**Hand-over after visit: self-driving carrier for component reels**

The customer builds storage towers for electronics factories. He needs an indoor mobile robot that carries cases of component reels between his towers and the placement lines. Staff must also load it by hand and see from outside what is aboard. We expect 60 a year, at a middle price.

**Load.** 40 kg of cases and reels, at least 50 reels of 178 mm, and sometimes 380 mm reels. His cases hold two small reels and stand on edge. They are 390 mm long, 14 mm thick and 197 mm high over 3.2 mm tongues at top and bottom. A 3 mm lug sits under the rear.

**Stations.** A docking rail has its middle 424 mm above the floor, with 50 mm of toe room below. The gripper works from 700 to 1,150 mm height. Case fronts must come at least 60 mm past the rail's face, in 2 s at most, yet nothing may overhang in travel. The floor charger has two sprung contacts 56 mm apart, working 40 to 55 mm above the floor, for a 25.6 V system.

**Size.** At most 800 mm long, 600 wide, 1,300 high and 130 kg empty. It must turn round in a 900 mm aisle.

**Duty.** 1.2 m/s, eight hours between charges, and a braking path under 1 m with full load. Floors have sills and cable covers up to 10 mm.

**Safety and surroundings.** Dry, static-protected rooms, IP20, ISO 3691-4. A hand caught between moving cases and the robot may feel 75 N at most. One person must be able to push the robot away after a stop.

He wants to fit other upper parts later, so the upper part must come off whole.

We can cut, bend, machine, weld, paint, wire and assemble, and we have regular suppliers for castings, mouldings, formed plastics, extrusions, gears, springs, rubber and electronics.

# The design

## What the aisle and the load ask

I plan with 105 kg empty and 40 kg aboard, so 145 kg or 1,420 N. If the floor falls away under the castors, one drive wheel can briefly carry half of that, 710 N. This sizes the drive.

Turning in 900 mm settles the wheels' place. With the drive axle 100 mm from one end of a 720 mm body, the far end sweeps a circle of 1,240 mm. With the axle in the middle, the body reaches 360 mm forward and 359 mm back, and the circle is about 750 mm, over the corners of the docking buffers. So I put two driven wheels in the middle and four swivel castors round them.

## Keeping grip without carrying the payload

Rigid drive wheels between four castors lose the floor in the first dip. Each wheel therefore hangs on a swing arm with 20 mm of travel. Two springs of 53 N act 196 mm from the pivot, the wheel 100 mm from it: 106 × 1.96 = 208 N. The module's own weight adds about 50 N, so at mid travel each tyre presses with some 260 N, nearly the same with or without load. The castors take the rest. In hard braking the front two share at most 900 N, against 75 kg allowed on each.

The tyre stands well outboard of its bracket. At 710 N and 95 mm the 20 mm pivot pin sees about 67 N m, or 85 MPa, a quarter of the 345 MPa at which S355 yields; the everyday 260 N gives a nearly steady 31 MPa. Its inner end sits 40 mm deep in an aluminium beam under the floor plate, which keeps this moment off the 5 mm bracket.

## A gearbox that fits beside the battery and can be pushed

The battery is the heaviest single item, so it lies low in the middle, in a tunnel between two folded walls. That leaves 70 mm between drive bracket and tyre. A motor in line with the wheel does not fit: from flange to cover end it is 118 mm long before any gear. A worm drive lets the motor lean upward at 45 degrees in the same 70 mm.

A single-start worm of this size has a lead angle of 4.8 degrees and would lock when pushed. Three starts give atan(3.75/15) = 14 degrees, and with 60 teeth the ratio is 20:1. At 2,580 rpm the 200 mm wheel runs at 1.35 m/s. The motor's 0.6 N m gives 0.6 × 20 × 0.75 = 9 N m at each wheel, or 180 N for the pair. Accelerating 145 kg at 0.5 m/s² and rolling it takes about 100 N.

The arm is also the gear housing, milled from 6061 and the same on both sides. A double-row bearing takes the worm's thrust both ways.

## Stopping without tipping

A spring-applied brake of 0.35 N m gives 0.35 × 20 / 0.8 = 8.8 N m at the wheel, 175 N in all. The path from 1.35 m/s is 145 × 1.35² / (2 × 175) = 0.76 m. I estimate that the rear castors lift at 260 N, so a third is kept in hand, and the servo drives are limited to the same force as the brakes.

The stop button closes the brakes and cuts motor torque through relays, without software. A safety laser looks out of a slot round the front, a low laser and a sprung bumper cover what lies beneath, and four sonars look back. Sonars can't safeguard a person behind as it backs off a rail; the rear needs its own safety laser, outside the battery door and removable for the battery, at some cost in room and price.

## Twenty-eight cases in two tiers

Large reels need some 400 mm of height in any case. Two tiers of 14 fill that height with a holder only 220 mm wide over its walls, and leave room for fingers on both sides. They hold 56 small reels. With the middle shelf out, 404 mm is clear between the guides.

The cases slide in grooved acetal guides, and their lugs drop into pockets, so no latch is needed. The holder is welded from 5052 sheet. A locked, windowed door at the rear is for loading by hand.

## Reaching past the docking rail

A fixed holder far enough forward would put the cases 34 mm ahead of the bumper, where they would hit first. So the holder slides 150 mm. At the end of this stroke the case fronts stand 72 mm past the docking buffers.

Two legs carry the holder through slots in the deck to carriages on two miniature rails. The payload's middle lies 56 mm ahead of the front carriages, which are 100 mm from the rear ones. So 400 N loads the front pair with 620 N and lifts the rear pair with 220 N. The carriages are rated at 4.6 kN.

A ball screw of 10 mm lead moves the holder, at 0.1 m/s outward and 0.02 m/s homeward. The gear motor gives 0.16 N m per ampere. The driver is held to 0.58 A both ways: 0.093 × 2π × 0.9 / 0.01 = 53 N. At 1.25 A the holder would push outward with 113 N, also on a hand between a leg and the guard ahead of it. The case ends also stop at least 26.5 mm short of the window, more than a finger. Starting 53 kg outward in 0.25 s takes 21 N, and running about 15 N, so 17 N is spare.

Each leg has a soft front edge, a strip of foam rubber 12 mm thick. It is let into the leg, so that at least 25 mm stay free for a finger before the guard and the end of the slot.

## Materials and processes at 60 a year

Injection moulds do not pay for sixty sets of large covers. They are thermoformed from 3 mm ABS, with draft and generous radii, and nylon ribs and lugs printed to fit are glued inside. The chassis is mostly laser-cut aluminium. The deck frame, portal and door are folded DC01, welded where a joint need not open. Rails and screw supports sit in seats milled in one set-up, so they come out parallel.

Motors, gear sets, bearings, castors, tyres, battery, lasers, operator panel and servo drives are bought.

## Cables, assembly and the removable upper part

Nothing on the holder or the door needs a lead: the transfer motor and end sensors stay in the deck, and of its switch the door carries only the magnet. Each drive module has three short cables in one plug.

The floor plate takes beam, walls, castors and bumper. Core and top plate follow, then the drive modules, tested beforehand. The battery slides in from the rear. Two bars on the top plate carry the upper part with six M6 screws and two dowels. With the deck skins off, a hand reaches these and four plugs through windows in the deck beams.

## Check against the brief

- **Size:** met without the rear laser: 720 × 501 × 1,178 mm over handles, light discs and post lights, of 800 × 600 × 1,300 mm. Turning circle met, 750 mm of 900. A rear laser 102 mm deep like the front one, behind the battery lock 310 mm from the axle, makes it 360 + 310 + 102 = 772 mm long and the circle about 830 mm; to be checked when it is chosen.
- **Mass:** met by estimate, 105 kg empty of 130 kg.
- **Payload:** 40 kg puts 310 N on each front carriage, met there; holder and legs are still to be calculated. 56 small reels of the 50 asked, met. Large reels have the height; to be tested with their case.
- **Station:** 62 to 66 mm past the rail against 60, met only if the sensor is true to 2 mm: the end sensor switches 10 mm before the buffer, and braked with 53 + 15 = 68 N the holder stops in at most 53 × 0.1² / (2 × 68) = 0.004 m. Its switching point is to be measured, and its bracket moved forward if it switches early. In travel the cases stay about 95 mm behind the bumper, met. The docking buffers are centred 424 mm up, met. Cases stand between 712 and 1,128 mm, within the gripper's 700 to 1,150, met. The stroke takes 0.15 / 0.1 + 0.25 = 1.75 s out, under 2 s, met by calculation with 17 N to spare under full load, and about 8 s back, where the brief sets no limit; to be tested. The bumper stands 26 mm ahead of the buffers and uses the toe room.
- **Speed and braking path:** 1.35 m/s against 1.2, met by calculation. The path is 0.76 m once the brakes have closed, which leaves (1 − 0.76) / 1.35 = 0.18 s for laser, relays and brakes; the closing time adds to this and is to be tested. If it is longer, the top speed must come down to 1.2 m/s, which gives 0.60 m.
- **Sills of 10 mm:** missed from rest. The loaded front castors need about 450 × 0.93 = 420 N, and the tyres grip at 310 N at most. Taken rolling; to be tested. Larger castors would raise the floor and the load. Can the customer ramp the sills where it may stop?
- **Eight hours:** 25.6 × 72 = 1,840 Wh allows 230 W on average; I expect about 120 W. To be tested.
- **Charging:** contacts 47 mm above the floor, within 40 to 55, and 56 mm apart, on a 25.6 V pack, met.
- **Caught hand:** 53 N both ways, also against what stands in front, met for steady force. On impact at 0.15 m/s a hand would have to yield 53 × 0.15² / 75 = 0.016 m. At 0.02 m/s homeward and 0.1 m/s outward this falls to 0.0003 and 0.007 m. A hand yields only about 0.001 m, enough homeward for the moving mass alone; outward the legs' soft edges add 0.6 × 0.012 = 0.007 m. That doesn't yet show impact as met, for these sums leave out the drive's push; the foam's stiffness is to be tested. The driver also cuts the current when the encoder shows that the holder is held up, since a sudden push of 53 − 15 = 38 N can peak at twice that, 76 N, in a springy hand, which is too much even before the impact. Homeward the current must be held lower; outward the cut-off time has to be worked out, and the foam made thicker if that is too slow; to be tested, with the motor's own inertia.
- **Pushing by hand:** the brakes are free while a key on the panel is held, so one hand is left to push; force to be tested.
- **Static:** castor treads are conductive, and since plain acetal insulates, the guides are of a dissipative grade; resistance through the painted holder to be tested.
- **IP20:** a 12.5 mm ball would pass slots of 14 mm, so those in which the legs run are 12 mm wide, which leaves 1 mm on each side of a leg. Met there; all else to be tested.
- **ISO 3691-4:** missed until the rear has its safety laser; all else to be tested.
- **Loading by hand, removable upper part:** met, through the rear door; and with the skins off, six screws and four plugs free the rest, about 40 kg to lift in one piece.
- **View of the load:** met from the open front; the door's window, 68 mm wide, shows only the middle cases.
- **Price:** not costed.

## Open points

Not yet in the model that follows:

- **Holding up release:** rear laser. Its mount, its view past the covers and the way it comes off for the battery have to be worked out. So has the holder's impact on a hand.
- **Waiting for the customer:** sills.

design.py (build123d, millimetres) builds the pieces and their assembly, and ends with product, the parts list, where each made piece names the folder of its shop programs. Its other words: bodies: what moves as one, the first standing still; joins: how the copies of a body hold; joints: a tree, each at 0 in the pose drawn; stops: copies that meet at the end of a range; couples: gears, screws, belts and cables; rolls: how it runs on the floor; springs: their two ends; cables: drawn only; order: each copy with the way it comes from, and how far; show: about six seconds of the product at work; along: threaded on before the wire is fixed; carries: the load of its use; yearly: how many are made in a year; spec: the ratings, loads, sizes and flows of such a product; drives: what moves each axis; tools: tool points with their payload. Part 1 of 5:

FILE: design.py
"""Autonomous reel carrier: a differential-drive base under a sheet-metal top module. Front is -x, left is -y."""
import math
from functools import cache

from build123d import *


# ---------------------------------------------------------------- base covers
SKIN, EDGE_R = 3, 2  # wall of the formed covers, and the round on the side covers' edges
SKIRT_Z, WAIST_Z, BASE_TOP = 53, 200, 383
SIDE_Y, CREASE_Y, CREASE_R = 240, 186, 30
SIDE_IN = SIDE_Y - SKIN
END_Y = SIDE_IN - 0.5  # the end covers stop behind the side covers
# x at skirt, waist and top of: the middle, the corner's crease, the side cover's edge
REAR_ROWS = ((331, 338, 325), (295, 302, 289), (199, 228, 186))
FRONT_ROWS = ((-332, -345, -322), (-286, -299, -276), (-213, -242, -195))
BUMPER_ROWS = ((-342, -361, -340), (-296, -315, -294), (-216, -245, -198))
SLOT_Z = (181, 229)  # laser slot
SEAM, BAND_Z, BATTERY_SKIN_Y, SKIN_BACK = 1.6, 336, 124, 307
REAR_NOTCH = (98, 85, 72, 10, (83, 500))  # half width below, half width above, top, corner radius; apex and radius of its arch
FRONT_NOTCH = (130, 112, 88, 25)
SKIN_LIP = (90, 68)  # half width and lower edge of the lip behind the arch
SLOT_END_X, SLOT_END_DEPTH = (-115.5, -98), (-8.5, -6)  # a strip closes the laser slot between baffle and light disc
HATCH_X = (83, 110)  # its front edge, above and below
DISC_Z, CONE_R, CONE_H, RING_R, CAP_R = 205, 142, 8, 100, 90
DIFFUSER_R, DIFFUSER_BACK, RING_Z, RING_TOP, DISC_SCREW_R = 106, -4, 5, 11.5, 101
SONAR_Z, SONAR_PITCH, SONAR_SIZE, SONAR_PLAN_R = 361, 59, (22, 20, 14), 495
SONAR_WINDOW = (220, 31)
GLUE = 0.1
EDGE_BREAK = 0.3  # cut edges that a hand meets are chamfered, tumbled or, on the large steel panels, brushed by hand
MAGNET_UP, MAGNET_BLOCK_H = 14, 10  # the lower blocks stand on the floor plate and carry the cover

# ---------------------------------------------------------------- chassis
FLOOR_Z, FLOOR_T, TOP_Z, TOP_T = 100, 8, 372, 6
FLOOR_TOP = FLOOR_Z + FLOOR_T
WALL_Y, WALL_T, WALL_X, WALL_FLANGE_Y = 100, 3, (-250, 300), 73
WALL_IN = WALL_Y - WALL_T
BAFFLE = ((-141, 176), (-116, 229))
SLOT_PLATE_T = 3
BAR_AT, BAR_L, BAR_W, BAR_H = (25, 95), 510, 50, 15
BATTERY_X, BATTERY_W, BATTERY_Z = (-105, 286), 180, (114.5, 306)  # the door's buffers press it 1 mm
BATTERY_RAIL_Y, BATTERY_RAIL_X, BATTERY_RAIL_W, BATTERY_RAIL_T = 45, (-100, 299), 20, 10
RAIL_RAMP, RAIL_NOSE = 18, (12, 2.5)  # the ramps lift the pack over the walls' flanges; width and height of their tips
BATTERY_STOP_Z, BATTERY_GUIDE, DOOR_LIFT, BATTERY_LOCK_Z = (200, 296), (320, 16, 5), 10, 300
PAN_Z, PAN_X, PAN_T, PAN_RIM, CABLE_Z = 312, (-175, 245), 2, 331.5, 347
PAN_TOP, PLATE_TOP = PAN_Z + PAN_T, TOP_Z + TOP_T
COMPUTER_X, SERVO_X, SERVO_Y, POWER_BOARD_X, POWER_BOARD, POWER_BOARD_UP = -110, 50, 35, 177, (130, 120), 18
BOARD_T, MAIN_FUSES, FUSE_WINDOW = 1.6, ((42, -16), (36, -42)), ((128, 229), (-50, 6))
POWER_SOCKETS = {"battery": (57, -32, (1, 0, 0)), "charger": (57, -8, (1, 0, 0)), "deck": (59, 12, (1, 0, 0)), "panel": (58, 34, (1, 0, 0)),
                 "left servo": (-57, -32, (-1, 0, 0)), "computer": (-58, 0, (-1, 0, 0)), "right servo": (-57, 28, (-1, 0, 0)),
                 "logic": (-38, 53, (0, 1, 0)), "left brake": (-13, 53, (0, 1, 0)), "right brake": (1, 53, (0, 1, 0))}
BAY_X, BAY_Y, LID_Y, LID_X = (-180, 286), 55, 69, (-190, 226)  # the core is wired through this opening of the top plate
PLUG_PANEL_X, PLUG_PANEL_T, PLUG_AT, COAX_X = (228, 277), 3, (252, 33), (241, 263)
LASER_X, LOW_LASER_X, SPEAKER_AT, FLOOR_NOSE = -262, -300, (-185, 40), -328
LASER_GUARD_X, LASER_GUARD_Y, LASER_GUARD_Z, LASER_GUARD_T = (-330, -298, -274), (35, 43, 63), 51, 2  # nose and legs; tray, legs and flanges
SWITCH_AT, SWITCH_T, BUMPER_TRAVEL = (-268.5, 30), 10.3, 5  # the levers switch at about 3 mm and meet their bodies at 6.3
SWITCH_SPACER, MOUNT_H = 35, 15  # a second pair of switches and mounts stands at the bumper's top, where a wall meets it
CHARGE_X, CHARGE_Y, CHARGE_Z, CHARGE_LEAD_AT = (250, 318), 85, (50, 70), (256, 118)
CASTOR_D, CASTOR_W, CASTOR_TRAIL, CASTOR_HOLES, CASTOR_PLATE_T = 75, 32, 25, (46, 66), 2.5
CASTOR_PIVOT, CASTOR_SWING = (-20, -30), 7  # the link gives 6 mm at 450 N
CASTOR_AT = [(-242, -108), (-242, 108), (198, -155), (198, 155)]

# ---------------------------------------------------------------- drive modules
# A module's x is the robot's, its y points up and its z to the left; the origin lies on the axle.
WHEEL_R, WHEEL_W, TRACK, DRIVE_Y = 100, 50, 400, 140
RIM_R, RIM_Z, RIM_WEB_Z, AXLE_D, RIM_KEYWAY = 60, (38, 83), 66, 18, 11.8
PIVOT, PIVOT_D, SWING = (100, -28), 20, 5.7  # 20 mm of travel at the wheel
ARM_HALF, CHAMBER_R, CAP_PCD, PIVOT_BORE, LEAD_IN = 27, 40, 89, 23, 0.5
PIVOT_BEAM, PIN_SOCKET = (30, 196, 45), 40  # the beam takes the inner ends of both pivot pins, and with them the wheels' overhang
# Worm of 3 starts, wheel of 60 teeth. The lead angle of 14 degrees lets the robot be pushed with its brakes freed.
MOTOR_LEAN, MODULE, STARTS, TEETH, WORM_D = 45, 1.25, 3, 60, 15
RATIO, WORM_OFFSET, WORM_TIP_R = TEETH // STARTS, (MODULE * TEETH + WORM_D) / 2, WORM_D / 2 + MODULE
# The rear castors would lift at 260 N of braking force; the brakes give 175 N, and the servo drives are set to brake no harder.
SPRING_X, SPRING_PITCH, SPRING_OD, SPRING_WIRE, SPRING_FITTED, SPRING_FREE, SPRING_COILS = -96, 29, 26, 2.2, 75, 108, 11
NOSE_X, NOSE_Y, PAD_AT, REBOUND_Y, LOCK_HOLE, PRY_HOLE = -120, (-9, 6), (-56, 49), -44.7, (-108, -1.5), (-112, -15)
BRACKET_T = 5
BUFFER_D, BUFFER_H = 20, 15
SPACER_Z, SEAL_D, SPACER_D = (24, 33), 25, 40
# along the motor's axis, from the worm's middle
MOTOR_FACE, MOTOR_FLANGE, MOTOR_FLOOR, STACK, MOTOR_END, BRAKE_FACE, BRAKE_END, COVER_END = 55, 61, 65.5, (70, 90), 113, 122, 147, 173
MOTOR_R, STATOR_R, FLANGE_R, FLANGE_FLAT, MOTOR_PCD, BRAKE_PCD, GLAND_AT = 30, 25, 41, 31, 72, 39, 98
THRUST_AT, THRUST_D, TAIL_AT, TAIL_D = (49, 63), 30, (-31, -21), 13.97  # the fixed bearing 3200 and the floating needle bearing HK1010
WORM_BORE, WORM_PIN_AT, SHAFT_FLAT = 22, 39, (120, 138, 3)
KEYWAYS = ((-1, 20, 11), (52, 25, 9))  # middle, length, shaft radius; DIN 6885 keys 6 x 6

# ---------------------------------------------------------------- deck
DECK_X, DECK_Y, DECK_R, DECK_TOP, DECK_SEAM_X = (-282, 312), 243, 105, 535, 110
ADAPTER_Z, ADAPTER_T, DECK_TOP_T, SHEET = TOP_Z + TOP_T + BAR_H, 6, 3, 1.5
DECK_FLOOR, DECK_UNDER = ADAPTER_Z + ADAPTER_T, DECK_TOP - DECK_TOP_T
RIM_H, RIM_T = 14, 2
CORNER_SLOT, CORNER_SLOT_Z, CORNER_SLOT_TURN = (22, 3), 405, 7.5  # where the front skin's corners begin
SKIN_TOP = DECK_TOP - RIM_H + 5  # a skin is let down 6 mm and drawn off under the rim
BEAM_X, BEAM_Y, BEAM_FLANGE, BEAM_T = (-215, 215), 172, 32, 2
HANDLE_PITCH, HANDLE_H, HANDLE_GRIP, DECK_HANDLE_Z = 132, 38, 12, 472
DOCK_Z, DOCK_X, DOCK_Y, DOCK_GRIP = (406, 441), -334, (90, 185), 10
TAB_T, TAB_UP = 5, 13
ANTENNA_AT, ANTENNA_H = (245, 199), 107
CONSOLE_Y, CONSOLE_FOOT, CONSOLE_HEAD = 159, (297, 558), (207, 643)
PANEL_SIZE, PANEL_DOWN, BUTTON_Y, BUTTON_DOWN = (166, 102), 64, 122, (29, 62, 95)
GUARD_X, GUARD_Y, GUARD_R, GUARD_TOP, GUARD_KNEE, GUARD_LIP_X = -272, 233, 90, 702, (-179, 572), -204
CHEEK_Y, CHEEK_T, CHEEK_TOP, CHEEK_KNEE, CHEEK_X, CHEEK_LIP = 233, 2, 705, (-89, 566), (-51, 89), 40

# ---------------------------------------------------------------- transfer
STROKE, LEAD, FINGER_GAP = 150, 10, 25
RAIL_Y, RAIL_X, CARRIAGE_X, CARRIAGE_H, RUNNER_T = 85, (-210, 130), (-5, 95), 16, 8
SEAT_Z, SEAT_PLAY = DECK_FLOOR - 0.5, 0.3  # rails and screw supports lie against the left walls of seats that are milled in one set-up; the play is on the right
RUNNER_Z = SEAT_Z + CARRIAGE_H
LEG_X, LEG_WAIST, LEG_T, YOKE_X = (-20, 110), 0, 10, (0, 10)
LEG_EDGE_T, LEG_EDGE_Z, LEG_EDGE_HEAD = 12, (510, 590), -28  # soft front edge: thickness, heights of its foot and knee, x of its front under the holder
SCREW_Z, FIXED_X, FLOATING_X, TRANSFER_MOTOR_X = SEAT_Z + 22, 35, -180, 110
SUPPORT_X, SUPPORT_Y = ((FIXED_X + 0.1, FIXED_X + 24.9), (FLOATING_X - 20, FLOATING_X - 0.5)), 30
STOP_Y, STOP_T, STOP_W, STOP_FOOT, STOP_H = 48, 5, 30, 44, 34  # a loaded holder that is driven into a buffer at 150 mm/s gives 600 N, and 100 MPa in the bracket
# The end sensors look at the right leg from the side, and switch so far before the buffers; the loaded holder stops in 4 mm outward, and in less than 1 mm homeward.
SENSOR_LEAD, SENSOR_GAP, SENSOR_L, SENSOR_H, SENSOR_BRACKET_Y = 10, 2, 40, 47, 110
CONTROL_BOARD_AT, CONTROL_BOARD, TERMINALS_AT = (190, -100), (100, 70), (190, 90)

CONTROL_SOCKETS = {"supply": (0, 30, (0, 1, 0)), "motor": (26, 29, (0, 1, 0)), "core": (46, 11, (1, 0, 0)), "buttons": (44, -11, (1, 0, 0)), "left light": (-44, -20, (-1, 0, 0)),
                   "right light": (-44, -11, (-1, 0, 0)), "door": (-46, -2, (-1, 0, 0)), "out": (-44, 8.5, (-1, 0, 0)), "home": (-44, 20, (-1, 0, 0))}

# ---------------------------------------------------------------- portal and door
PORTAL_X, PORTAL_Y, PORTAL_TOP, POST_IN = (90, 206), 235, 1168, 211
FACE_X = PORTAL_X[1]
DOOR_Y, DOOR_Z, DOOR_DEPTH, DOOR_GAP = 208, (705, 1162), 14, 2.5
WINDOW, WINDOW_Z, WINDOW_DEPTH, PANE_T, RETAINER_T = (68, 405), 932, 25, 4, 15
HINGE_Y, HINGE_Z, HINGE_PITCH, HINGE_T, HINGE_H = -209.5, (756, 1111), 30, 6, 52
DOOR_HANDLE_Y, LOCK_Y, CAM_X, CAM_T = 151, 187, 188.5, 4
STRIKE_X, CAM_W, CAM_REACH, CAM_RAMP = CAM_X, 18, 22, (2, 20)  # the cam's ramps, depth and angle, draw the door 0.5 into its buffers
LIGHT_X, LIGHT_Y, LIGHT_H = (96, 181), (214, 233), 10
FOOT_T, POST_CABLE_AT = 6, (148, 218)
HEADER_X, HEADER_Z = (116, 156), (1146, 1162)  # more than a finger's gap from holder and cases

# ---------------------------------------------------------------- case holder
HOLDER_X, HOLDER_Y, HOLDER_Z = (-250, 80), 107, (706, 1142)
HOLDER_T, HOLDER_WALL_T, HOLDER_FLOOR_T, SHELF_T, SHELF_FLANGE = 2, 3, 4, 3, 25
HOLDER_OUT, HOLDER_MID = HOLDER_Y + HOLDER_WALL_T, sum(HOLDER_Z) / 2
WALL_LIP, WALL_LIP_R = 12, 8
FLOOR_TAB_X, FLOOR_TAB_L = (-160, -10), 30  # the walls stand on these tabs of the floor while they are welded
STIFFENER_X, STIFFENER_H = (-209, 40), 12
RIB_X, RIB_Z, RIB_T, RIB_SLOT = (-136, -57), (728, 1132), 15, (26, 368)
REAR_RIB_X = (-6, 34)
# A case rides 3 mm up on its lug, and has 7 mm of headroom; its upper tongue stands 4 mm in its groove.
CASE_X, CASE_H, CASE_LIFT, TONGUE_T, TONGUE_NOSE, REEL_D = (-256, 134), 181.5, 7, 3.2, 4, 178  # the cases stop a finger's gap before the door
SLOTS, SLOT_PITCH, TIER, GUIDE, UPPER_GUIDE_T = 14, 14.5, CASE_H + CASE_LIFT, (320, 202, 10), 14  # both guides are faced to their thickness
GROOVE_W, LOWER_GROOVE, UPPER_GROOVE, FLARE = 4, 4.5, 11, (20, 11)  # both mouths of a groove flare, so long and wide
# A lug under the case's rear drops into a pocket of its groove. The ramps hold it to 0.65 g, and give way to a straight pull of 1.2 times its weight.
LUG_X, LUG_L, LUG_H, POCKET_DEPTH = 122, 20, 3, 3.2
GUIDE_X = (HOLDER_X[0] + HOLDER_X[1]) / 2
GUIDE_Z = HOLDER_Z[0] + HOLDER_FLOOR_T
SHELF_Z = [GUIDE_Z + (k + 1) * (TIER + GUIDE[2] + UPPER_GUIDE_T) + k * SHELF_T for k in (0, 1)]

# ---------------------------------------------------------------- ways of building
UP, DOWN, FRONT, REAR, LEFT, RIGHT = (0, 0, 1), (0, 0, -1), (-1, 0, 0), (1, 0, 0), (0, -1, 0), (0, 1, 0)
SIDES = (-1, 1)
CUT, KEEP = Mode.SUBTRACT, Mode.INTERSECT
STANDING, HANGING = (Align.CENTER, Align.CENTER, Align.MIN), (Align.CENTER, Align.CENTER, Align.MAX)
PITCH = {3: 0.5, 4: 0.7, 5: 0.8, 6: 1, 8: 1.25}
CLEAR = {3: 3.4, 4: 4.5, 5: 5.5, 6: 6.6}
CLINCH_HOLE = {3: 4.2, 4: 5.4, 5: 6.4, 6: 8.7}
WASHER = {4: (4.3, 9, 0.8), 5: (5.3, 10, 1), 6: (6.4, 12, 1.6)}
FLIP = Rot(180, 0, 0)


def site(x, y, z, out=UP):
    """The place of a fastener: where its head bears, and the way the head faces."""
    return Location(Plane((x, y, z), z_dir=out))


def sunk(sites, depth):
    return [s * Pos(0, 0, -depth) for s in sites]


def behind(sites, grip):
    return [s * FLIP for s in sunk(sites, grip)]


def on(places, sites):
    return [place * s for place in places for s in sites]


def circle_of(pcd, count, z, start=0):
    return [Rot(0, 0, start + 360 / count * k) * Pos(pcd / 2, 0, z) for k in range(count)]


def holes(sites, d, depth, start=0):
    with Locations(*sunk(sites, start)):
        Cylinder(d / 2, depth, align=HANGING, mode=CUT)


def blind_threads(sites, d, depth, start=0):
    holes(sites, d, depth, start)
    holes(sites, d - PITCH[d], depth + 3 * PITCH[d], start)


def countersinks(sites, d, depth):
    holes(sites, CLEAR[d], depth)
    with Locations(*sites):
        Cone(d / 2, 1.12 * d, 0.62 * d, align=HANGING, mode=CUT)


def across(axis, at):
    """The sketch plane square to an axis: (y, z) for x, (x, z) for y, (x, y) for z."""
    return {"x": Plane.YZ.offset(at), "y": Plane.XZ.offset(-at), "z": Plane.XY.offset(at)}[axis]


def outline(corners):
    """A polygon; a third number rounds that corner."""
    with BuildSketch() as sketch:
        with BuildLine():
            Polyline(*[c[:2] for c in corners], close=True)
        make_face()
        for corner in corners:
            if len(corner) > 2:
                fillet(sketch.vertices().sort_by_distance((*corner[:2], 0))[0], corner[2])
    return sketch.sketch


def symmetric(half):
    """Corners on the +y side, followed by their mirror images."""
    return [*half, *[(c[0], -c[1], *c[2:]) for c in half[::-1]]]


def prism(corners, axis, start, end, mode=Mode.ADD):
    extrude(across(axis, start) * outline(corners), amount=end - start, dir={"x": REAR, "y": RIGHT, "z": UP}[axis], mode=mode)


def block(x, y, z, r=0, axis="z", mode=Mode.ADD):
    """A box between three pairs of limits, its edges along one axis rounded."""
    (u, v), w = {"x": ((y, z), x), "y": ((x, z), y), "z": ((x, y), z)}[axis]
    prism([(u[i], v[j], r) if r else (u[i], v[j]) for i, j in ((0, 0), (1, 0), (1, 1), (0, 1))], axis, *w, mode)


def pm(half, middle=0):
    return (middle - half, middle + half)


def folded(points, t, axis, start, end, r=None):
    """Folded sheet: one face runs through the points, the metal lies to its left, and bends have the inner radius r."""
    r = r or t
    points = [Vector(*p) for p in points]
    ways = [(b - a).normalized() for a, b in zip(points, points[1:])]
    near, far = [], []
    for point, a, b in zip(points, [ways[0], *ways], [*ways, ways[-1]]):
        inner = point + Vector(-a.Y - b.Y, a.X + b.X) * (t / (1 + a.dot(b)))
        turn = a.cross(b).Z
        radii = ((), ()) if abs(turn) < 1e-9 else ((r + t,), (r,)) if turn > 0 else ((r,), (r + t,))
        near.append((point.X, point.Y, *radii[0]))
        far.append((inner.X, inner.Y, *radii[1]))
    prism(near + far[::-1], axis, start, end)


def break_edges(panel, size):
    """Breaks the cut edges of a steel panel on both its faces. Round holes stay square, for the nuts that clinch in them."""
    through = [edge for edge in panel.edges() if abs(edge.length - SHEET) < 0.01]
    cuts = [face for face in panel.faces() if face.area < 0.5 * SHEET * sum(edge.length for edge in face.edges()) and any(edge in through for edge in face.edges())]
    if size:
        chamfer([edge for face in cuts for edge in face.edges() if edge not in through and not edge.is_closed], size)


def revolved(profile, mode=Mode.ADD):
    """A solid of revolution about z from (radius, z) corners."""
    revolve(Plane.XZ * outline(profile), Axis.Z, mode=mode)


def tube(inner, outer, z0, z1, mode=Mode.ADD):
    revolved([(inner / 2, z0), (outer / 2, z0), (outer / 2, z1), (inner / 2, z1)], mode)


def hexagon(flats, z0, z1):
    with BuildSketch(Plane.XY.offset(z0)) as sketch:
        RegularPolygon(flats / 2, 6, major_radius=False)
    extrude(sketch.sketch, amount=z1 - z0)


def mirrored(part, plane=Plane.XZ):
    with BuildPart() as p:
        add(part.mirror(plane))
    return p.part


# ---------------------------------------------------------------- places of modules and fasteners
DRIVES = [Location(Plane((0, s * DRIVE_Y, WHEEL_R), REAR, LEFT)) for s in SIDES]
OUTBOARD = [DRIVES[0], DRIVES[1] * Rot(0, 180, 0)]
INBOARD = [d * Rot(0, 180, 0) for d in OUTBOARD]
MOTOR_ON_ARM = Rot(0, 0, MOTOR_LEAN) * Location(Plane((0, WORM_OFFSET, 0), RIGHT, REAR))
MOTORS = [d * MOTOR_ON_ARM for d in DRIVES]
PIVOTS = [site(PIVOT[0], s * DRIVE_Y, WHEEL_R + PIVOT[1], (0, s, 0)) for s in SIDES]
CASTORS = [Pos(x, y, FLOOR_Z) for x, y in CASTOR_AT]
SIDE_COVERS = [Location(Plane((0, s * SIDE_IN, 0), (-s, 0, 0), (0, s, 0))) for s in SIDES]
DISCS = [c * Pos(0, DISC_Z) for c in SIDE_COVERS]
SLOPE = Vector(CONSOLE_FOOT[0] - CONSOLE_HEAD[0], 0, CONSOLE_FOOT[1] - CONSOLE_HEAD[1]).normalized()
CONSOLE = Location(Plane((CONSOLE_HEAD[0], 0, CONSOLE_HEAD[1]), SLOPE, (-SLOPE.Z, 0, SLOPE.X)))  # x runs down the slope
PANEL = CONSOLE * Pos(PANEL_DOWN, 0)
BUTTONS = [CONSOLE * Pos(down, BUTTON_Y) for down in BUTTON_DOWN]
CROSS_BEAMS = [Pos(DECK_X[0] + SHEET, 0, DECK_FLOOR) * Rot(0, 0, 180), Pos(DECK_X[1] - SHEET, 0, DECK_FLOOR)]
LONG_BEAMS = [Rot(0, 0, 180), Location()]
SKIN_BRACKETS = [Pos(x, s * (DECK_Y - SHEET), DECK_FLOOR) * Rot(0, 0, 90 * s) for x in (DECK_SEAM_X, -50) for s in SIDES]
SEAM_BRACKETS = SKIN_BRACKETS[:2]
STOP_BRACKETS = [Pos(YOKE_X[0] - STROKE - BUFFER_H, STOP_Y, DECK_FLOOR), Pos(YOKE_X[1] + BUFFER_H, STOP_Y, DECK_FLOOR) * Rot(0, 0, 180)]
SENSOR_BRACKETS = [Pos(x, SENSOR_BRACKET_Y, DECK_FLOOR) * Rot(0, 0, -90) for x in (LEG_X[0] - STROKE + SENSOR_LEAD, LEG_X[1] - SENSOR_LEAD)]
SCREW_AXIS = Location(Plane((0, 0, SCREW_Z), RIGHT, REAR))  # z runs along the robot, y up
HINGES = [Pos(FACE_X + HINGE_T, HINGE_Y, z) for z in HINGE_Z]
LOCK = Location(Plane((FACE_X, LOCK_Y, WINDOW_Z), RIGHT, REAR))
HANDLES = [Location(Plane((DECK_X[1], 0, DECK_HANDLE_Z), RIGHT, REAR)), Location(Plane((FACE_X, DOOR_HANDLE_Y, WINDOW_Z), UP, REAR))]
SHELVES = [Pos(GUIDE_X, 0, z) for z in SHELF_Z]
RUNNERS = [Pos(0, s * RAIL_Y, 0) for s in SIDES]
SONARS = [Pos(324.6 - SONAR_PLAN_R, 0, SONAR_Z) * Rot(0, 0, math.degrees(math.asin(k * SONAR_PITCH / SONAR_PLAN_R))) * Location(Plane((SONAR_PLAN_R, 0, 0), RIGHT, REAR)) for k in (-1.5, -0.5, 0.5, 1.5)]

# A cover bracket stands on a plate with its face at x = 0, its foot toward -x.
SIDE_MAGNET_X = ((-180, 165), (-160, 45, 150))  # below; above, the last for the hatch
MAGNET_Y = SIDE_IN - MAGNET_BLOCK_H
FRONT_RIB_X, FRONT_MAGNET_Y = -288, (-120, -65, 65, 120)
LOW_BRACKETS = [Location(Plane((x, s * MAGNET_Y, FLOOR_TOP), (0, s, 0), UP)) for s in SIDES for x in SIDE_MAGNET_X[0]]
HIGH_BRACKETS = [Location(Plane((x, s * MAGNET_Y, TOP_Z), (0, s, 0), DOWN)) for s in SIDES for x in SIDE_MAGNET_X[1]]
FRONT_BRACKETS = [Location(Plane((FRONT_RIB_X, y, TOP_Z), FRONT, DOWN)) for y in FRONT_MAGNET_Y]
BRACKET_SCREW, BRACKET_MAGNET = [site(-15, 0, 2)], [site(0, 0, MAGNET_UP, FRONT)]
SIDE_MAGNETS = on(LOW_BRACKETS, BRACKET_MAGNET) + on(HIGH_BRACKETS, [Pos(0, 0, 1.5) * s for s in BRACKET_MAGNET])  # the upper blocks hang clear of the top plate
FRONT_MAGNETS = on(FRONT_BRACKETS, BRACKET_MAGNET)
BATTERY_DOOR_X, SKIN_RIB_Z = WALL_X[1] + 2, (FLOOR_TOP + 10, 260)
SKIN_MAGNETS = [site(BATTERY_DOOR_X, s * 60, z, FRONT) for z in SKIN_RIB_Z for s in SIDES]

WALL_RIVETS = [site(x, s * 84, FLOOR_TOP + WALL_T) for s in SIDES for x in (-195, -120, -20, 80, 180, 265)]
CASTOR_SCREWS = on(CASTORS, [site(i * CASTOR_HOLES[0] / 2, j * CASTOR_HOLES[1] / 2, -CASTOR_PLATE_T, DOWN) for i in SIDES for j in SIDES])
BATTERY_RAIL_SCREW = [site(x, 0, BATTERY_RAIL_T) for x in (-80, 90, 260)]
BATTERY_RAILS = [Pos(0, s * BATTERY_RAIL_Y, FLOOR_TOP) for s in SIDES]
BATTERY_DOOR_SCREWS = [site(WALL_X[1], s * 114, z, REAR) for s in SIDES for z in (140, 305)]
BATTERY_LOCK = Location(Plane((BATTERY_DOOR_X, 0, BATTERY_LOCK_Z), UP, REAR))
BATTERY_STOP_SCREWS = [site(BATTERY_X[0] - 19, s * WALL_Y, z, (0, s, 0)) for s in SIDES for z in (245, 282)]
BATTERY_GUIDES = [Pos(75, s * 74, PAN_Z) * FLIP for s in SIDES]
BATTERY_GUIDE_SCREW = [site(x, 0, BATTERY_GUIDE[2]) for x in (-135, 0, 135)]
PIVOT_BEAM_SCREWS = [site(PIVOT[0], s * 22, FLOOR_TOP) for s in SIDES]
BATTERY_BUFFERS = [site(WALL_X[1], s * 60, 190, FRONT) for s in SIDES]
CHARGE_POSTS = [site(x, s * 68, FLOOR_Z, DOWN) for x in (263, 300) for s in SIDES]
CONTACTS = [Pos(283, s * 28, CHARGE_Z[0]) * FLIP for s in SIDES]
CONTACT_SCREW = [site(s * 20, 0, 3) for s in SIDES]
BLOCK_FACE_SCREW = [site(CHARGE_X[1], 52, 59, REAR)]
CHARGE_DIODE, DIODE_SCREW = Pos(*CASTOR_AT[3], FLOOR_TOP), [site(0, s * 20, 2) for s in SIDES]
LOW_LASER_SCREWS = [site(LOW_LASER_X, s * 18, FLOOR_TOP) for s in SIDES]
LASER_GUARD_SCREWS = [site(sum(LASER_GUARD_X[1:]) / 2, s * 54, FLOOR_Z - LASER_GUARD_T, DOWN) for s in SIDES]
SPEAKERS = [Pos(SPEAKER_AT[0], s * SPEAKER_AT[1], FLOOR_TOP) for s in SIDES]
SPEAKER_SCREW = [site(s * 24, s * 24, 2) for s in SIDES]
SWITCHES = [Location(Plane((SWITCH_AT[0], s * SWITCH_AT[1], FLOOR_TOP + SWITCH_T / 2), (0, s, 0), (0, 0, s))) for s in SIDES]
SWITCH_HOLES = [Pos(s * 11.1, -s * 5.15) for s in SIDES]  # V3 microswitch
TOP_SWITCHES = [Pos(0, 0, SWITCH_T + SWITCH_SPACER) * s for s in SWITCHES]
SWITCH_SCREWS = [site(s.position.X, s.position.Y, s.position.Z + SWITCH_T / 2) for s in on(TOP_SWITCHES, SWITCH_HOLES)]
TOP_MOUNTS = [site(-296, s * 105, SLOT_Z[0] - SLOT_PLATE_T - MOUNT_H) for s in SIDES]
TOP_MOUNT_SCREWS = sunk(TOP_MOUNTS, -MOUNT_H - SLOT_PLATE_T)
BUMPER_MOUNTS = [site(x, s * y, FLOOR_TOP) for s in SIDES for x, y in ((-300, 75), (-265, 152))]
SLOT_POSTS = [site(x, s * y, FLOOR_TOP) for s in SIDES for x, y in ((-270, 113), (-180, 170))]
CEILING_POSTS = [site(x, s * y, SLOT_Z[1] + SLOT_PLATE_T) for s in SIDES for x, y in ((-240, 150), (-170, 175))]
LASER_SCREWS = [site(LASER_X + i * 42, j * 42, SLOT_Z[1], DOWN) for i in SIDES for j in SIDES]
PAN_SCREWS = [site(x, s * WALL_Y, PAN_Z + 12, (0, s, 0)) for s in SIDES for x in (-150, 220)]
CORE_COVER_SCREWS = [site(x, s * 62, PLATE_TOP + SHEET) for s in SIDES for x in (-150, 200)]
PLUG_PANEL_TOP = PLATE_TOP + PLUG_PANEL_T
PLUG_PANEL_SCREWS = [site(x, s * 62, PLUG_PANEL_TOP) for s in SIDES for x in (237, 268)]
DECK_SOCKETS = [Pos(PLUG_AT[0], s * PLUG_AT[1], PLUG_PANEL_TOP) for s in SIDES]
COAX_SOCKETS = [site(x, 0, PLUG_PANEL_TOP) for x in COAX_X]
COMPUTER_SCREW = [site(i * 50, j * 45, -PAN_T, DOWN) for i in SIDES for j in SIDES]
SERVO_SCREW = [site(i * 30, 0, -PAN_T, DOWN) for i in SIDES]
COMPUTER, SERVOS = Pos(COMPUTER_X, 0, PAN_TOP), [Pos(SERVO_X, s * SERVO_Y, PAN_TOP) * Rot(0, 0, 90 - 90 * s) for s in SIDES]
CORE_SCREWS = on([COMPUTER], COMPUTER_SCREW) + on(SERVOS, SERVO_SCREW)
POWER_BOARD_PLACE, CONTROL_BOARD_PLACE = Pos(POWER_BOARD_X, 0, PAN_Z + POWER_BOARD_UP), Pos(*CONTROL_BOARD_AT, DECK_FLOOR + 8)
POWER_BOARD_SCREW, CONTROL_BOARD_SCREW = ([site(i * (w / 2 - 5), j * (h / 2 - 5), BOARD_T) for i in SIDES for j in SIDES] for w, h in (POWER_BOARD, CONTROL_BOARD))
WALL_GROMMETS = [site(x, s * WALL_Y, CABLE_Z, (0, s, 0)) for s in SIDES for x in (COMPUTER_X, CHARGE_LEAD_AT[0])]
FLOOR_GROMMETS = [site(-245, 0, FLOOR_TOP), *[site(CHARGE_LEAD_AT[0], s * CHARGE_LEAD_AT[1], FLOOR_TOP) for s in SIDES]]
DRIVE_SOCKETS = [Location(Plane((SERVO_X, s * WALL_Y, CABLE_Z), REAR, (0, s, 0))) for s in SIDES]
SOCKET_SCREW = circle_of(30, 4, 3, 45)  # M23 flange socket
CLIP_H = 5  # from a cable clip's base to its cable
WALL_CLIPS = [Location(Plane((CHARGE_LEAD_AT[0], s * WALL_Y, z), UP, (0, s, 0))) for s in SIDES for z in (190, 280)]
DECK_CLIPS = [Pos(x, 131, DECK_FLOOR) for x in (-95, -30, 35)]
BAR_SCREW = [site(x, -12, BAR_H) for x in (-225, -85, 85, 225)]
# The top module lifts off when its four leads are unplugged; with the skins off, a hand reaches plugs and screws through the beams' windows.
ADAPTER_SCREW, BAR_DOWEL = [site(x, 17, BAR_H + ADAPTER_T) for x in (-225, 0, 225)], [site(140, 12, BAR_H + ADAPTER_T)]
BARS = [Pos(BAR_AT[0], s * BAR_AT[1], PLATE_TOP) * Rot(0, 0, 90 - 90 * s) for s in SIDES]
LOW_LUG_SCREWS = [site(276, s * 150, FLOOR_Z, DOWN) for s in SIDES]
HIGH_LUG_SCREWS = [site(256, s * 150, TOP_Z - 10, DOWN) for s in SIDES]
SONAR_SCREWS = [site(294, s * SONAR_PITCH, TOP_Z - 19, DOWN) for s in SIDES]
DISC_SCREW = [s * FLIP for s in circle_of(2 * DISC_SCREW_R, 3, DIFFUSER_BACK - BOARD_T, 90)]

BRACKET_Y = WALL_Y + BRACKET_T
DRIVE_NUTS = [site(x, s * BRACKET_Y, 292, (0, s, 0)) for s in SIDES for x in (-15, 48, 111)]
DRIVE_SCREWS = [site(x, s * BRACKET_Y, z, (0, s, 0)) for s in SIDES for x in (-124, 113) for z in (128, 156)]
SPRING_SEAT = [site(SPRING_X, NOSE_Y[1], s * SPRING_PITCH / 2, RIGHT) for s in SIDES]
SPRING_HEAD = [s * Pos(0, 0, SPRING_FITTED) * FLIP for s in SPRING_SEAT]
ARM_BUFFER = [site(PAD_AT[0], NOSE_Y[1] + SPRING_FITTED, 0, LEFT), site(SPRING_X, REBOUND_Y, 0, RIGHT)]
CAP_SCREW, MOTOR_SCREW = circle_of(CAP_PCD, 4, ARM_HALF + 4), [s for start in (-35, 35) for s in circle_of(MOTOR_PCD, 2, MOTOR_FLANGE, start)]
BRAKE_SCREW = circle_of(BRAKE_PCD, 3, BRAKE_END, 90)
SHIELD_SCREW, MOTOR_COVER_SCREW = ([site(s * MOTOR_R, 0, z, (s, 0, 0)) for s in SIDES] for z in (MOTOR_END - 3.5, BRAKE_FACE - 3.5))
MOTOR_GLAND = [site(MOTOR_R, 0, GLAND_AT, REAR), site(0, 0, COVER_END)]
KEY = [Location(Plane((0, r - 3.5, z), UP, RIGHT)) for z, _, r in KEYWAYS]

RAIL_HOLES = [site(x, 0, SEAT_Z + 5.5) for x in range(RAIL_X[0] + 10, RAIL_X[1], 40)]
RAIL_SCREW = RAIL_HOLES[::2]
CARRIAGE_THREAD = [site(i * 10, j * 12.5, CARRIAGE_H + RUNNER_T) for i in SIDES for j in SIDES]
CARRIAGES = [Pos(x, 0, SEAT_Z) for x in CARRIAGE_X]
LEG_FOOT_SCREW = [site(x, 0, RUNNER_Z, DOWN) for x in (30, 60)]
LEG_HEAD_SCREW = [site(x, 0, GUIDE_Z) for x in (LEG_X[0] + 15, LEG_X[1] - 15)]
YOKE_SCREWS = [site(sum(YOKE_X) / 2, s * (RAIL_Y + LEG_T / 2), z, (0, s, 0)) for s in SIDES for z in (436, 456)]
NUT_SCREW = circle_of(32, 4, YOKE_X[1] + 10, 45)
SUPPORT_SCREWS = [site(x, s * 23, SEAT_Z + 27.5) for x in (FLOATING_X - 10, FIXED_X + 6, FIXED_X + 19) for s in SIDES]  # BF10 and BK10
TRANSFER_MOTOR_SCREW = [s * FLIP for s in circle_of(28, 4, TRANSFER_MOTOR_X - BEAM_T, 45)]
MOTOR_BRACKET_SCREWS = [site(TRANSFER_MOTOR_X - 18, s * 22, DECK_FLOOR + BEAM_T) for s in SIDES]
STOP_FOOT_SCREW, STOP_BUFFER = [site(x, 0, STOP_T) for x in (-23, -36)], [site(0, 0, SCREW_Z - DECK_FLOOR, REAR)]
SENSOR_FOOT_SCREW, SENSOR_SEAT = [site(-16, s * 16, BEAM_T) for s in SIDES], [site(0, 0, SENSOR_H, REAR)]
TERMINAL_SCREWS = [site(TERMINALS_AT[0], TERMINALS_AT[1] + s * 44, DECK_FLOOR + 1) for s in SIDES]
LONG_BEAM_FOOT = [site(x, BEAM_Y - 14, DECK_FLOOR + BEAM_T) for x in (-190, -60, 60, 190)]
BEAM_HEAD_Y, BEAM_HEAD_X, PORTAL_SCREW_X = BEAM_Y + 17, (-172, -124), (124, 172)
CROSS_BEAM_FOOT = [site(-16, s * 95, BEAM_T) for s in SIDES]
CROSS_BEAM_HEAD = [site(-22, s * 45, DECK_TOP - DECK_FLOOR) for s in SIDES]
HANDLE_FOOT = [site(s * HANDLE_PITCH / 2, 0, 0) for s in SIDES]
DOCK_SCREW = [site(SHEET, s * y, sum(DOCK_Z) / 2 - DECK_FLOOR, REAR) for s in SIDES for y in (102, 124)]
SKIN_SCREW = [site(SHEET, s * 15.5, 418 - DECK_FLOOR, REAR) for s in SIDES]
SKIN_FOOT_SCREW = [site(-16, s * 15.5, BEAM_T) for s in SIDES]
DECK_TOP_SCREWS = [site(x, s * BEAM_HEAD_Y, DECK_TOP) for s in SIDES for x in BEAM_HEAD_X] + on(CROSS_BEAMS, CROSS_BEAM_HEAD)
PORTAL_SCREWS = [site(x, s * BEAM_HEAD_Y, DECK_TOP + FOOT_T) for s in SIDES for x in PORTAL_SCREW_X]
DECK_GROMMET, POST_GROMMETS = [site(250, 105, DECK_TOP)], [site(POST_CABLE_AT[0], s * POST_CABLE_AT[1], DECK_TOP) for s in SIDES]
ANTENNAS = [site(ANTENNA_AT[0], s * ANTENNA_AT[1], DECK_TOP) for s in SIDES]
TAB_Z = DECK_TOP + TAB_UP
CONSOLE_SCREWS = [site(CONSOLE_FOOT[0], s * 142, TAB_Z, REAR) for s in SIDES]
GUARD_SCREWS = [Pos(GUARD_X + GUARD_R, s * (GUARD_Y - GUARD_R), 0) * Rot(0, 0, s * 112) * site(GUARD_R, 0, TAB_Z, REAR) for s in SIDES] + [site(GUARD_X, s * 80, TAB_Z, FRONT) for s in SIDES]
CHEEK_FOOT_SCREWS = [site(-41, s * CHEEK_Y, TAB_Z, (0, s, 0)) for s in SIDES]
CHEEK_POST_SCREWS = [site(79, s * CHEEK_Y, z, (0, s, 0)) for s in SIDES for z in (570, 681)]
SWITCH_CABLE_AT, LINER_CABLE_AT = (STRIKE_X + SHEET, 197, 1005), (168, POST_IN, 985)
LINER_GROMMETS = [site(*LINER_CABLE_AT, LEFT), site(*SWITCH_CABLE_AT, REAR)]
PANEL_STUD = [site(i * 43, j * 76, 0) for i in SIDES for j in SIDES]
HINGE_SCREW = [[site(0, s * HINGE_PITCH / 2, j * HINGE_PITCH / 2, REAR) for j in SIDES] for s in SIDES]  # post's leaf, door's leaf
DOOR_IN = FACE_X - SHEET
WINDOW_STUDS = [site(FACE_X, s * 66, WINDOW_Z + z, FRONT) for s in SIDES for z in (-170, 0, 170)]
PANE_X = FACE_X - WINDOW_DEPTH - SHEET
PANE_SCREWS = [site(FACE_X - WINDOW_DEPTH, s * 42, WINDOW_Z + z, REAR) for s in SIDES for z in (-189, -160, -5, 150, 180)]
DOOR_BUFFERS = [site(STRIKE_X + SHEET, 194, z, REAR) for z in (740, 1120)]
DOOR_SWITCH_SCREWS = [site(STRIKE_X + SHEET + 6, 197, z, REAR) for z in (1040, 1062)]
GUIDE_SCREW = [site(i * 125, j * 5 * SLOT_PITCH, GUIDE[2]) for i in SIDES for j in SIDES]
LOWER_GUIDES = [Pos(GUIDE_X, 0, z) for z in (GUIDE_Z, SHELF_Z[0] + SHELF_T)]
RETAINER_X = PANE_X - PANE_T - RETAINER_T
SHELF_SCREW = [site(i * 140, j * HOLDER_OUT, SHELF_T - 16, (0, j, 0)) for j in SIDES for i in SIDES]
RIBS, REAR_RIBS = ([Location(Plane((sum(x) / 2, s * (HOLDER_OUT + STIFFENER_H), HOLDER_MID), UP, (0, s, 0))) for s in SIDES] for x in (RIB_X, REAR_RIB_X))
RIB_SCREW, REAR_RIB_SCREW = ([site(i * 140, y, -HOLDER_T, DOWN) for i in SIDES for y in rows] for rows in ((-26, 26), (0,)))
RIB_SCREWS = on(RIBS, RIB_SCREW) + on(REAR_RIBS, REAR_RIB_SCREW)
SLOT_Y = [(k - (SLOTS - 1) / 2) * SLOT_PITCH for k in range(SLOTS)]


# ---------------------------------------------------------------- base covers
def crown(row, z):
    """x at the height z, on the parabola through a row's three values."""
    levels = (SKIRT_Z, WAIST_Z, BASE_TOP)
    return sum(x * math.prod((z - b) / (a - b) for b in levels if b != a) for x, a in zip(row, levels))


def end_plan(rows, z, wall):
    """One end of the base in plan: an arc, and a facet at each corner."""
    middle, crease, edge = (crown(row, z) for row in rows)
    corner = Vector(crease, CREASE_Y)
    tip = corner + (Vector(edge, SIDE_Y) - corner) * 1.25
    back = math.copysign(80, middle)
    with BuildSketch(Plane.XY.offset(z)) as sketch:
        with BuildLine():
            ThreePointArc((crease, -CREASE_Y), (middle, 0), corner)
            Polyline(corner, tip, (back, tip.Y), (back, -tip.Y), (tip.X, -tip.Y), (crease, -CREASE_Y))
        make_face()
        fillet([v for v in sketch.vertices() if abs(abs(v.Y) - CREASE_Y) < 0.1], CREASE_R)
        if wall:
            offset(amount=-wall, kind=Kind.INTERSECTION)
    return sketch.sketch


@cache
def hull(rows, wall=0):
    with BuildPart() as p:
        loft([end_plan(rows, z, wall) for z in (20, 119, 218, 317, 416)])
    return p.part


def end_cover(rows, y, z):
    with BuildPart() as p:
        add(hull(rows))
        add(hull(rows, SKIN), mode=CUT)
        block((150, 400) if rows[0][0] > 0 else (-400, -150), y, z, mode=KEEP)
    return p.part


def notch(below, above, top, r, arch=None):
    run_out = below + (below - above) * 12 / (top - SKIRT_Z)
    return [(-run_out, SKIRT_Z - 12), (run_out, SKIRT_Z - 12), (above, top, r), *([(0, *arch)] if arch else []), (-above, top, r)]


def make_front_cover():
    return end_cover(FRONT_ROWS, pm(END_Y), (SLOT_Z[1], BASE_TOP))


def make_bumper():
    with BuildPart() as p:
        add(end_cover(BUMPER_ROWS, pm(END_Y), (SKIRT_Z, SLOT_Z[0])))
        prism(notch(*FRONT_NOTCH), "x", -400, -200, CUT)
    return p.part


def battery_skin_plan(z, wall):
    """The middle of the rear end, its edges turned in with 3 degrees of draft."""
    half, draft = BATTERY_SKIN_Y - SEAM / 2 - wall, math.tan(math.radians(3))
    with BuildSketch(Plane.XY.offset(z)) as sketch:
        add(Pos(0, 0, -z) * end_plan(REAR_ROWS, z, wall))
        add(outline(symmetric([(SKIN_BACK - 20, half + 20 * draft), (SKIN_BACK + 50, half - 50 * draft)])), mode=KEEP)
        fillet([v for v in sketch.vertices() if v.X > SKIN_BACK - 19 and abs(v.Y) > half / 2], SKIN + 3 - wall)
    return sketch.sketch


def battery_skin_hull(wall):
    with BuildPart() as p:
        loft([battery_skin_plan(z, wall) for z in (30, 115, 200, 280, 360)])
    return p.part


def make_battery_skin():
    with BuildPart() as p:
        add(battery_skin_hull(0))
        add(battery_skin_hull(SKIN), mode=CUT)
        block((SKIN_BACK, 400), pm(200), (SKIRT_Z, BAND_Z - SEAM / 2), mode=KEEP)
        prism(notch(*REAR_NOTCH), "x", 200, 400, CUT)
    return p.part


def make_corner_cover_right():
    return end_cover(REAR_ROWS, (BATTERY_SKIN_Y + SEAM / 2, END_Y), (SKIRT_Z, BAND_Z - SEAM / 2))


def make_corner_cover_left():
    return mirrored(make_corner_cover_right())


def sonar_window():
    return [(i * SONAR_WINDOW[0] / 2, SONAR_Z + j * SONAR_WINDOW[1] / 2, 7) for i, j in ((-1, -1), (1, -1), (1, 1), (-1, 1))]


def make_sonar_band():
    with BuildPart() as p:
        add(end_cover(REAR_ROWS, pm(END_Y), (BAND_Z + SEAM / 2, BASE_TOP)))
        prism(sonar_window(), "x", 200, 400, CUT)
        face = max((f for f in p.faces() if f.inner_wires()), key=lambda f: f.center().X)
        fillet(face.inner_wires()[0].edges(), EDGE_R)
    return p.part


def side_outline():
    levels = (SKIRT_Z, WAIST_Z, BASE_TOP)
    rear, front = [(x + 1, z) for x, z in zip(REAR_ROWS[2], levels)], [(x - 1, z) for x, z in zip(FRONT_ROWS[2], levels)]
    with BuildSketch() as sketch:
        with BuildLine():
            ThreePointArc(*rear)
            Line(rear[2], front[2])
            ThreePointArc(*front[::-1])
            Line(front[0], rear[0])
        make_face()
    return sketch.sketch


def hatch_outline(grow):
    low = BAND_Z + SEAM / 2 - grow
    lean = (HATCH_X[1] - HATCH_X[0]) / (BASE_TOP - BAND_Z)
    return outline([(HATCH_X[0] - grow - 10 * lean, BASE_TOP + 10), (HATCH_X[1] - grow, low, 20 + grow), (260, low), (260, BASE_TOP + 10)])


def side_cover_face():
    """The side cover as it is trimmed: less hatch, light ring and laser slot."""
    with BuildSketch() as sketch:
        add(side_outline())
        add(hatch_outline(SEAM + 0.4), mode=CUT)
        with Locations((0, DISC_Z)):
            Circle(RING_R, mode=CUT)
        with Locations((-150, sum(SLOT_Z) / 2)):
            Rectangle(300, SLOT_Z[1] - SLOT_Z[0], mode=CUT)
    return sketch.sketch

def make_side_cover_left():
    with BuildPart() as p:
        revolved([(RING_R, CONE_H), (CONE_R, 0), (400, 0), (400, SKIN), (CONE_R + 0.3, SKIN), (RING_R, CONE_H + SKIN - 0.25)])  # the sheet thins on the cone
        extrude(Pos(0, -DISC_Z, -1) * side_cover_face(), amount=20, dir=UP, mode=KEEP)
        face = p.faces().filter_by(Plane.XY).sort_by(Axis.Z)[-1]
        fillet([e for e in face.edges() if e.center().Y > SLOT_Z[1] - DISC_Z + 1 or e.center().Y < SLOT_Z[0] - DISC_Z - 1 or e.center().X > CONE_R + 1], EDGE_R)
    return p.part


def make_side_cover_right():
    return mirrored(make_side_cover_left(), Plane.YZ)


def make_hatch():
    with BuildPart() as p:
        with BuildSketch():
            add(side_outline())
            add(hatch_outline(0), mode=KEEP)
        extrude(amount=SKIN, dir=UP)
    return p.part


def cone_z(r):
    return CONE_H * (CONE_R - r) / (CONE_R - RING_R) - GLUE


DIFFUSER = [(96, DIFFUSER_BACK), (DIFFUSER_R, DIFFUSER_BACK), (DIFFUSER_R, cone_z(DIFFUSER_R)), (RING_R, cone_z(RING_R)),
            (CAP_R + 1, RING_TOP), (CAP_R + 0.2, RING_TOP), (CAP_R + 0.2, RING_Z), (20, RING_Z), (20, 2), (96, 2)]
DISC_CAP = [(0, 2), (19.4, 2), (19.9, 2.5), (19.9, RING_Z), (CAP_R, RING_Z), (CAP_R, 12, 2), (45, 13.5, 600), (0, 13.5)]


def make_slot_end():
    """Its two feet are glued to the side cover's cone, above and below the slot."""
    with BuildPart() as p:
        block(SLOT_END_X, pm(36), SLOT_END_DEPTH)
        for s in SIDES:
            block((SLOT_END_X[0], -105), pm(5, s * 31), (SLOT_END_DEPTH[1], CONE_H))
        revolved([(0, -20), (CONE_R, -20), (CONE_R, cone_z(CONE_R)), (RING_R, cone_z(RING_R)), (0, cone_z(RING_R))], KEEP)
    return p.part


def make_diffuser():
    with BuildPart() as p:
        revolved(DIFFUSER)
        holes(DISC_SCREW, 2.3, 8.2, BOARD_T)
    return p.part


def make_disc_cap():
    with BuildPart() as p:
        revolved(DISC_CAP)
    return p.part


LIGHT_BOARD_BORE, LIGHT_SOCKET_R = 130, 66


def make_light_board():
    with BuildPart() as p:
        tube(LIGHT_BOARD_BORE, 2 * DIFFUSER_R, 0, BOARD_T)
        holes(circle_of(2 * DISC_SCREW_R, 3, BOARD_T, 90), 3.2, BOARD_T)
    return p.part


MAGNET_BLOCK = [(0, -MAGNET_BLOCK_H), (MAGNET_UP, -MAGNET_BLOCK_H), (MAGNET_UP, -1), (MAGNET_UP - 1, 0), (6.05, 0), (6.05, -3), (0, -3)]


def make_magnet_block():
    with BuildPart() as p:
        revolved(MAGNET_BLOCK)
    return p.part


def make_cover_bracket():
    with BuildPart() as p:
        folded([(-26, 0), (0, 0), (0, 24)], 2, "y", *pm(13))
        holes(BRACKET_SCREW, CLEAR[5], 2)
    return p.part


# Ribs and lugs are glued inside the curved covers
def make_front_rib():
    with BuildPart() as p:
        block((-400, FRONT_RIB_X), pm(138), pm(10, TOP_Z - MAGNET_UP))
        add(hull(FRONT_ROWS, SKIN + GLUE), mode=KEEP)
        block((-312, -200), pm(48), (300, 400), 10, mode=CUT)
        holes(FRONT_MAGNETS, 12.3, 3)
    return p.part


def make_front_ledge():
    with BuildPart() as p:
        block((-400, -318), pm(110), pm(5, SLOT_Z[1] + SLOT_PLATE_T + 5))
        add(hull(FRONT_ROWS, SKIN + GLUE), mode=KEEP)
    return p.part


BUMPER_RIB_Z, BUMPER_RIB_T, TOP_RIB_WEB = FLOOR_TOP + MOUNT_H, 8, 2.5


def make_bumper_rib():
    with BuildPart() as p:
        prism(symmetric([(-400, 166), (-254, 166, 6), (-254, 138, 6), (-284, 130, 6)]), "z", BUMPER_RIB_Z, BUMPER_RIB_Z + BUMPER_RIB_T)
        for s in SIDES:
            block((-290, -284), pm(6, s * (SWITCH_AT[1] + 36)), (FLOOR_TOP + 2, BUMPER_RIB_Z))  # presses the end of a switch's lever
            block((-400, FLOOR_NOSE - BUMPER_TRAVEL), pm(15, s * 55), (FLOOR_Z, BUMPER_RIB_Z))  # stops on the floor plate's edge
        add(hull(BUMPER_ROWS, SKIN + GLUE), mode=KEEP)
        holes(sunk(BUMPER_MOUNTS, -30), CLEAR[4], 30)
    return p.part


def make_bumper_top_rib():
    top, finger = TOP_MOUNTS[0].position.Z, SWITCH_AT[1] + 30
    with BuildPart() as p:
        prism(symmetric([(-400, 130), (-284, 130, 6), (-284, finger), (-292, finger - 8)]), "z", top - BUMPER_RIB_T, top)
        add(hull(BUMPER_ROWS, SKIN + GLUE), mode=KEEP)
        holes(TOP_MOUNTS, CLEAR[4], BUMPER_RIB_T)
        holes(TOP_MOUNTS, 12, BUMPER_RIB_T, TOP_RIB_WEB)
        holes(sunk(BUMPER_MOUNTS[::2], FLOOR_TOP - top), 9, BUMPER_RIB_T)  # for the driver
    return p.part


def magnet_seats():
    block((280, 311), pm(42), (0, 400), 8, mode=CUT)
    holes(SKIN_MAGNETS, 12.3, 3)


def make_skin_rib_low():
    """Its lip hangs down behind the skin's arch."""
    with BuildPart() as p:
        block((BATTERY_DOOR_X, 400), pm(SKIN_LIP[0]), (SKIN_LIP[1], SKIN_RIB_Z[0] + 10))
        add(hull(REAR_ROWS, SKIN + GLUE), mode=KEEP)
        with BuildPart(mode=CUT):
            block((280, 400), pm(100), (SKIRT_Z, SKIN_RIB_Z[0] - 10))
            add(hull(REAR_ROWS, 2 * SKIN), mode=KEEP)
        magnet_seats()
    return p.part


def make_skin_rib_high():
    with BuildPart() as p:
        block((BATTERY_DOOR_X, 400), pm(85), pm(10, SKIN_RIB_Z[1]))
        add(hull(REAR_ROWS, SKIN + GLUE), mode=KEEP)
        magnet_seats()
    return p.part


def make_low_lug_right():
    with BuildPart() as p:
        block((266, 400), (132, 168), (FLOOR_TOP, FLOOR_TOP + 16))
        add(hull(REAR_ROWS, SKIN + GLUE), mode=KEEP)
        holes(LOW_LUG_SCREWS, 3.4, 16, FLOOR_T)
    return p.part


def make_low_lug_left():
    return mirrored(make_low_lug_right())


def make_high_lug_right():
    with BuildPart() as p:
        prism([(266, 312), (400, 312), (400, 332), (286, 332), (286, TOP_Z), (246, TOP_Z), (246, TOP_Z - 10), (266, TOP_Z - 10, 3)], "y", 138, 162)
        add(hull(REAR_ROWS, SKIN + GLUE), mode=KEEP)
        holes(HIGH_LUG_SCREWS, CLEAR[5], 10)
    return p.part


def make_high_lug_left():
    return mirrored(make_high_lug_right())


def make_sonar_holder():
    with BuildPart() as p:
        prism([(286, 340), (400, 340), (400, 381), (303, 381), (303, TOP_Z), (286, TOP_Z)], "y", *pm(118))
        add(hull(REAR_ROWS, SKIN + GLUE), mode=KEEP)
        with BuildSketch(*[Plane(s) for s in sunk(SONARS, SONAR_SIZE[2])]):
            RectangleRounded(SONAR_SIZE[0] + 0.6, SONAR_SIZE[1] + 0.6, 4.3)
        extrude(amount=20, mode=CUT)
        holes(SONARS, 10, 50)
        holes(SONAR_SCREWS, CLEAR[5], 20)
        holes(SONAR_SCREWS, 10, 20, -20)
    return p.part


# ---------------------------------------------------------------- chassis
def make_floor_plate():
    inner = WALL_Y - 0.5
    with BuildPart() as p:
        prism(symmetric([(FLOOR_NOSE, 85, 30), (-288, 178, 30), (-210, 235, 20), (-145, 235, 8), (-145, inner, 8), (134, inner, 8), (134, 235, 8), (198, 235, 20), (290, 174, 20), (310, 100, 20)]), "z", FLOOR_Z, FLOOR_TOP)
        holes(WALL_RIVETS, 5.1, 20)
        holes(CASTOR_SCREWS, 6, 20)
        holes(on(LOW_BRACKETS, BRACKET_SCREW) + on(BATTERY_RAILS, BATTERY_RAIL_SCREW) + CHARGE_POSTS + SLOT_POSTS, 5, 30)
        holes(on(SPEAKERS, SPEAKER_SCREW) + on([CHARGE_DIODE], DIODE_SCREW) + BUMPER_MOUNTS + LASER_GUARD_SCREWS, 4, 20)
        holes(SWITCH_SCREWS, 3, 70)
        holes(PIVOT_BEAM_SCREWS, CLEAR[6], FLOOR_T)
        holes(LOW_LASER_SCREWS, CLEAR[3], 20)
        holes(LOW_LUG_SCREWS, CLEAR[4], 20)
        holes(SPEAKERS, 48, 20)
        holes(FLOOR_GROMMETS, 12, FLOOR_T)
    return p.part


def make_tunnel_wall_right():
    with BuildPart() as p:
        folded([(WALL_FLANGE_Y, FLOOR_TOP), (WALL_Y, FLOOR_TOP), (WALL_Y, TOP_Z), (WALL_FLANGE_Y, TOP_Z)], WALL_T, "x", WALL_X[0], 280)
        folded([(270, WALL_IN), (WALL_X[1], WALL_IN), (WALL_X[1], 126)], WALL_T, "z", 120, 330)
        block((-300, BAFFLE[0][0] + 4), pm(30, WALL_Y), (SLOT_Z[0] - 5, SLOT_Z[1] + 5), 3, "y", CUT)
        holes(WALL_RIVETS, 5.1, WALL_T)
        holes(on(BARS, BAR_SCREW), CLINCH_HOLE[6], 30)
        holes(DRIVE_SCREWS, CLINCH_HOLE[6], 10)
        holes(DRIVE_NUTS, 6, 10)
        holes(PAN_SCREWS + BATTERY_STOP_SCREWS, CLEAR[5], WALL_T)
        holes(BATTERY_DOOR_SCREWS, CLINCH_HOLE[5], 6)
        holes(WALL_GROMMETS, 25, WALL_T)
        holes(DRIVE_SOCKETS, 20.5, WALL_T)
        holes(on(DRIVE_SOCKETS, SOCKET_SCREW), 3, 10)
    return p.part


def make_tunnel_wall_left():
    return mirrored(make_tunnel_wall_right())
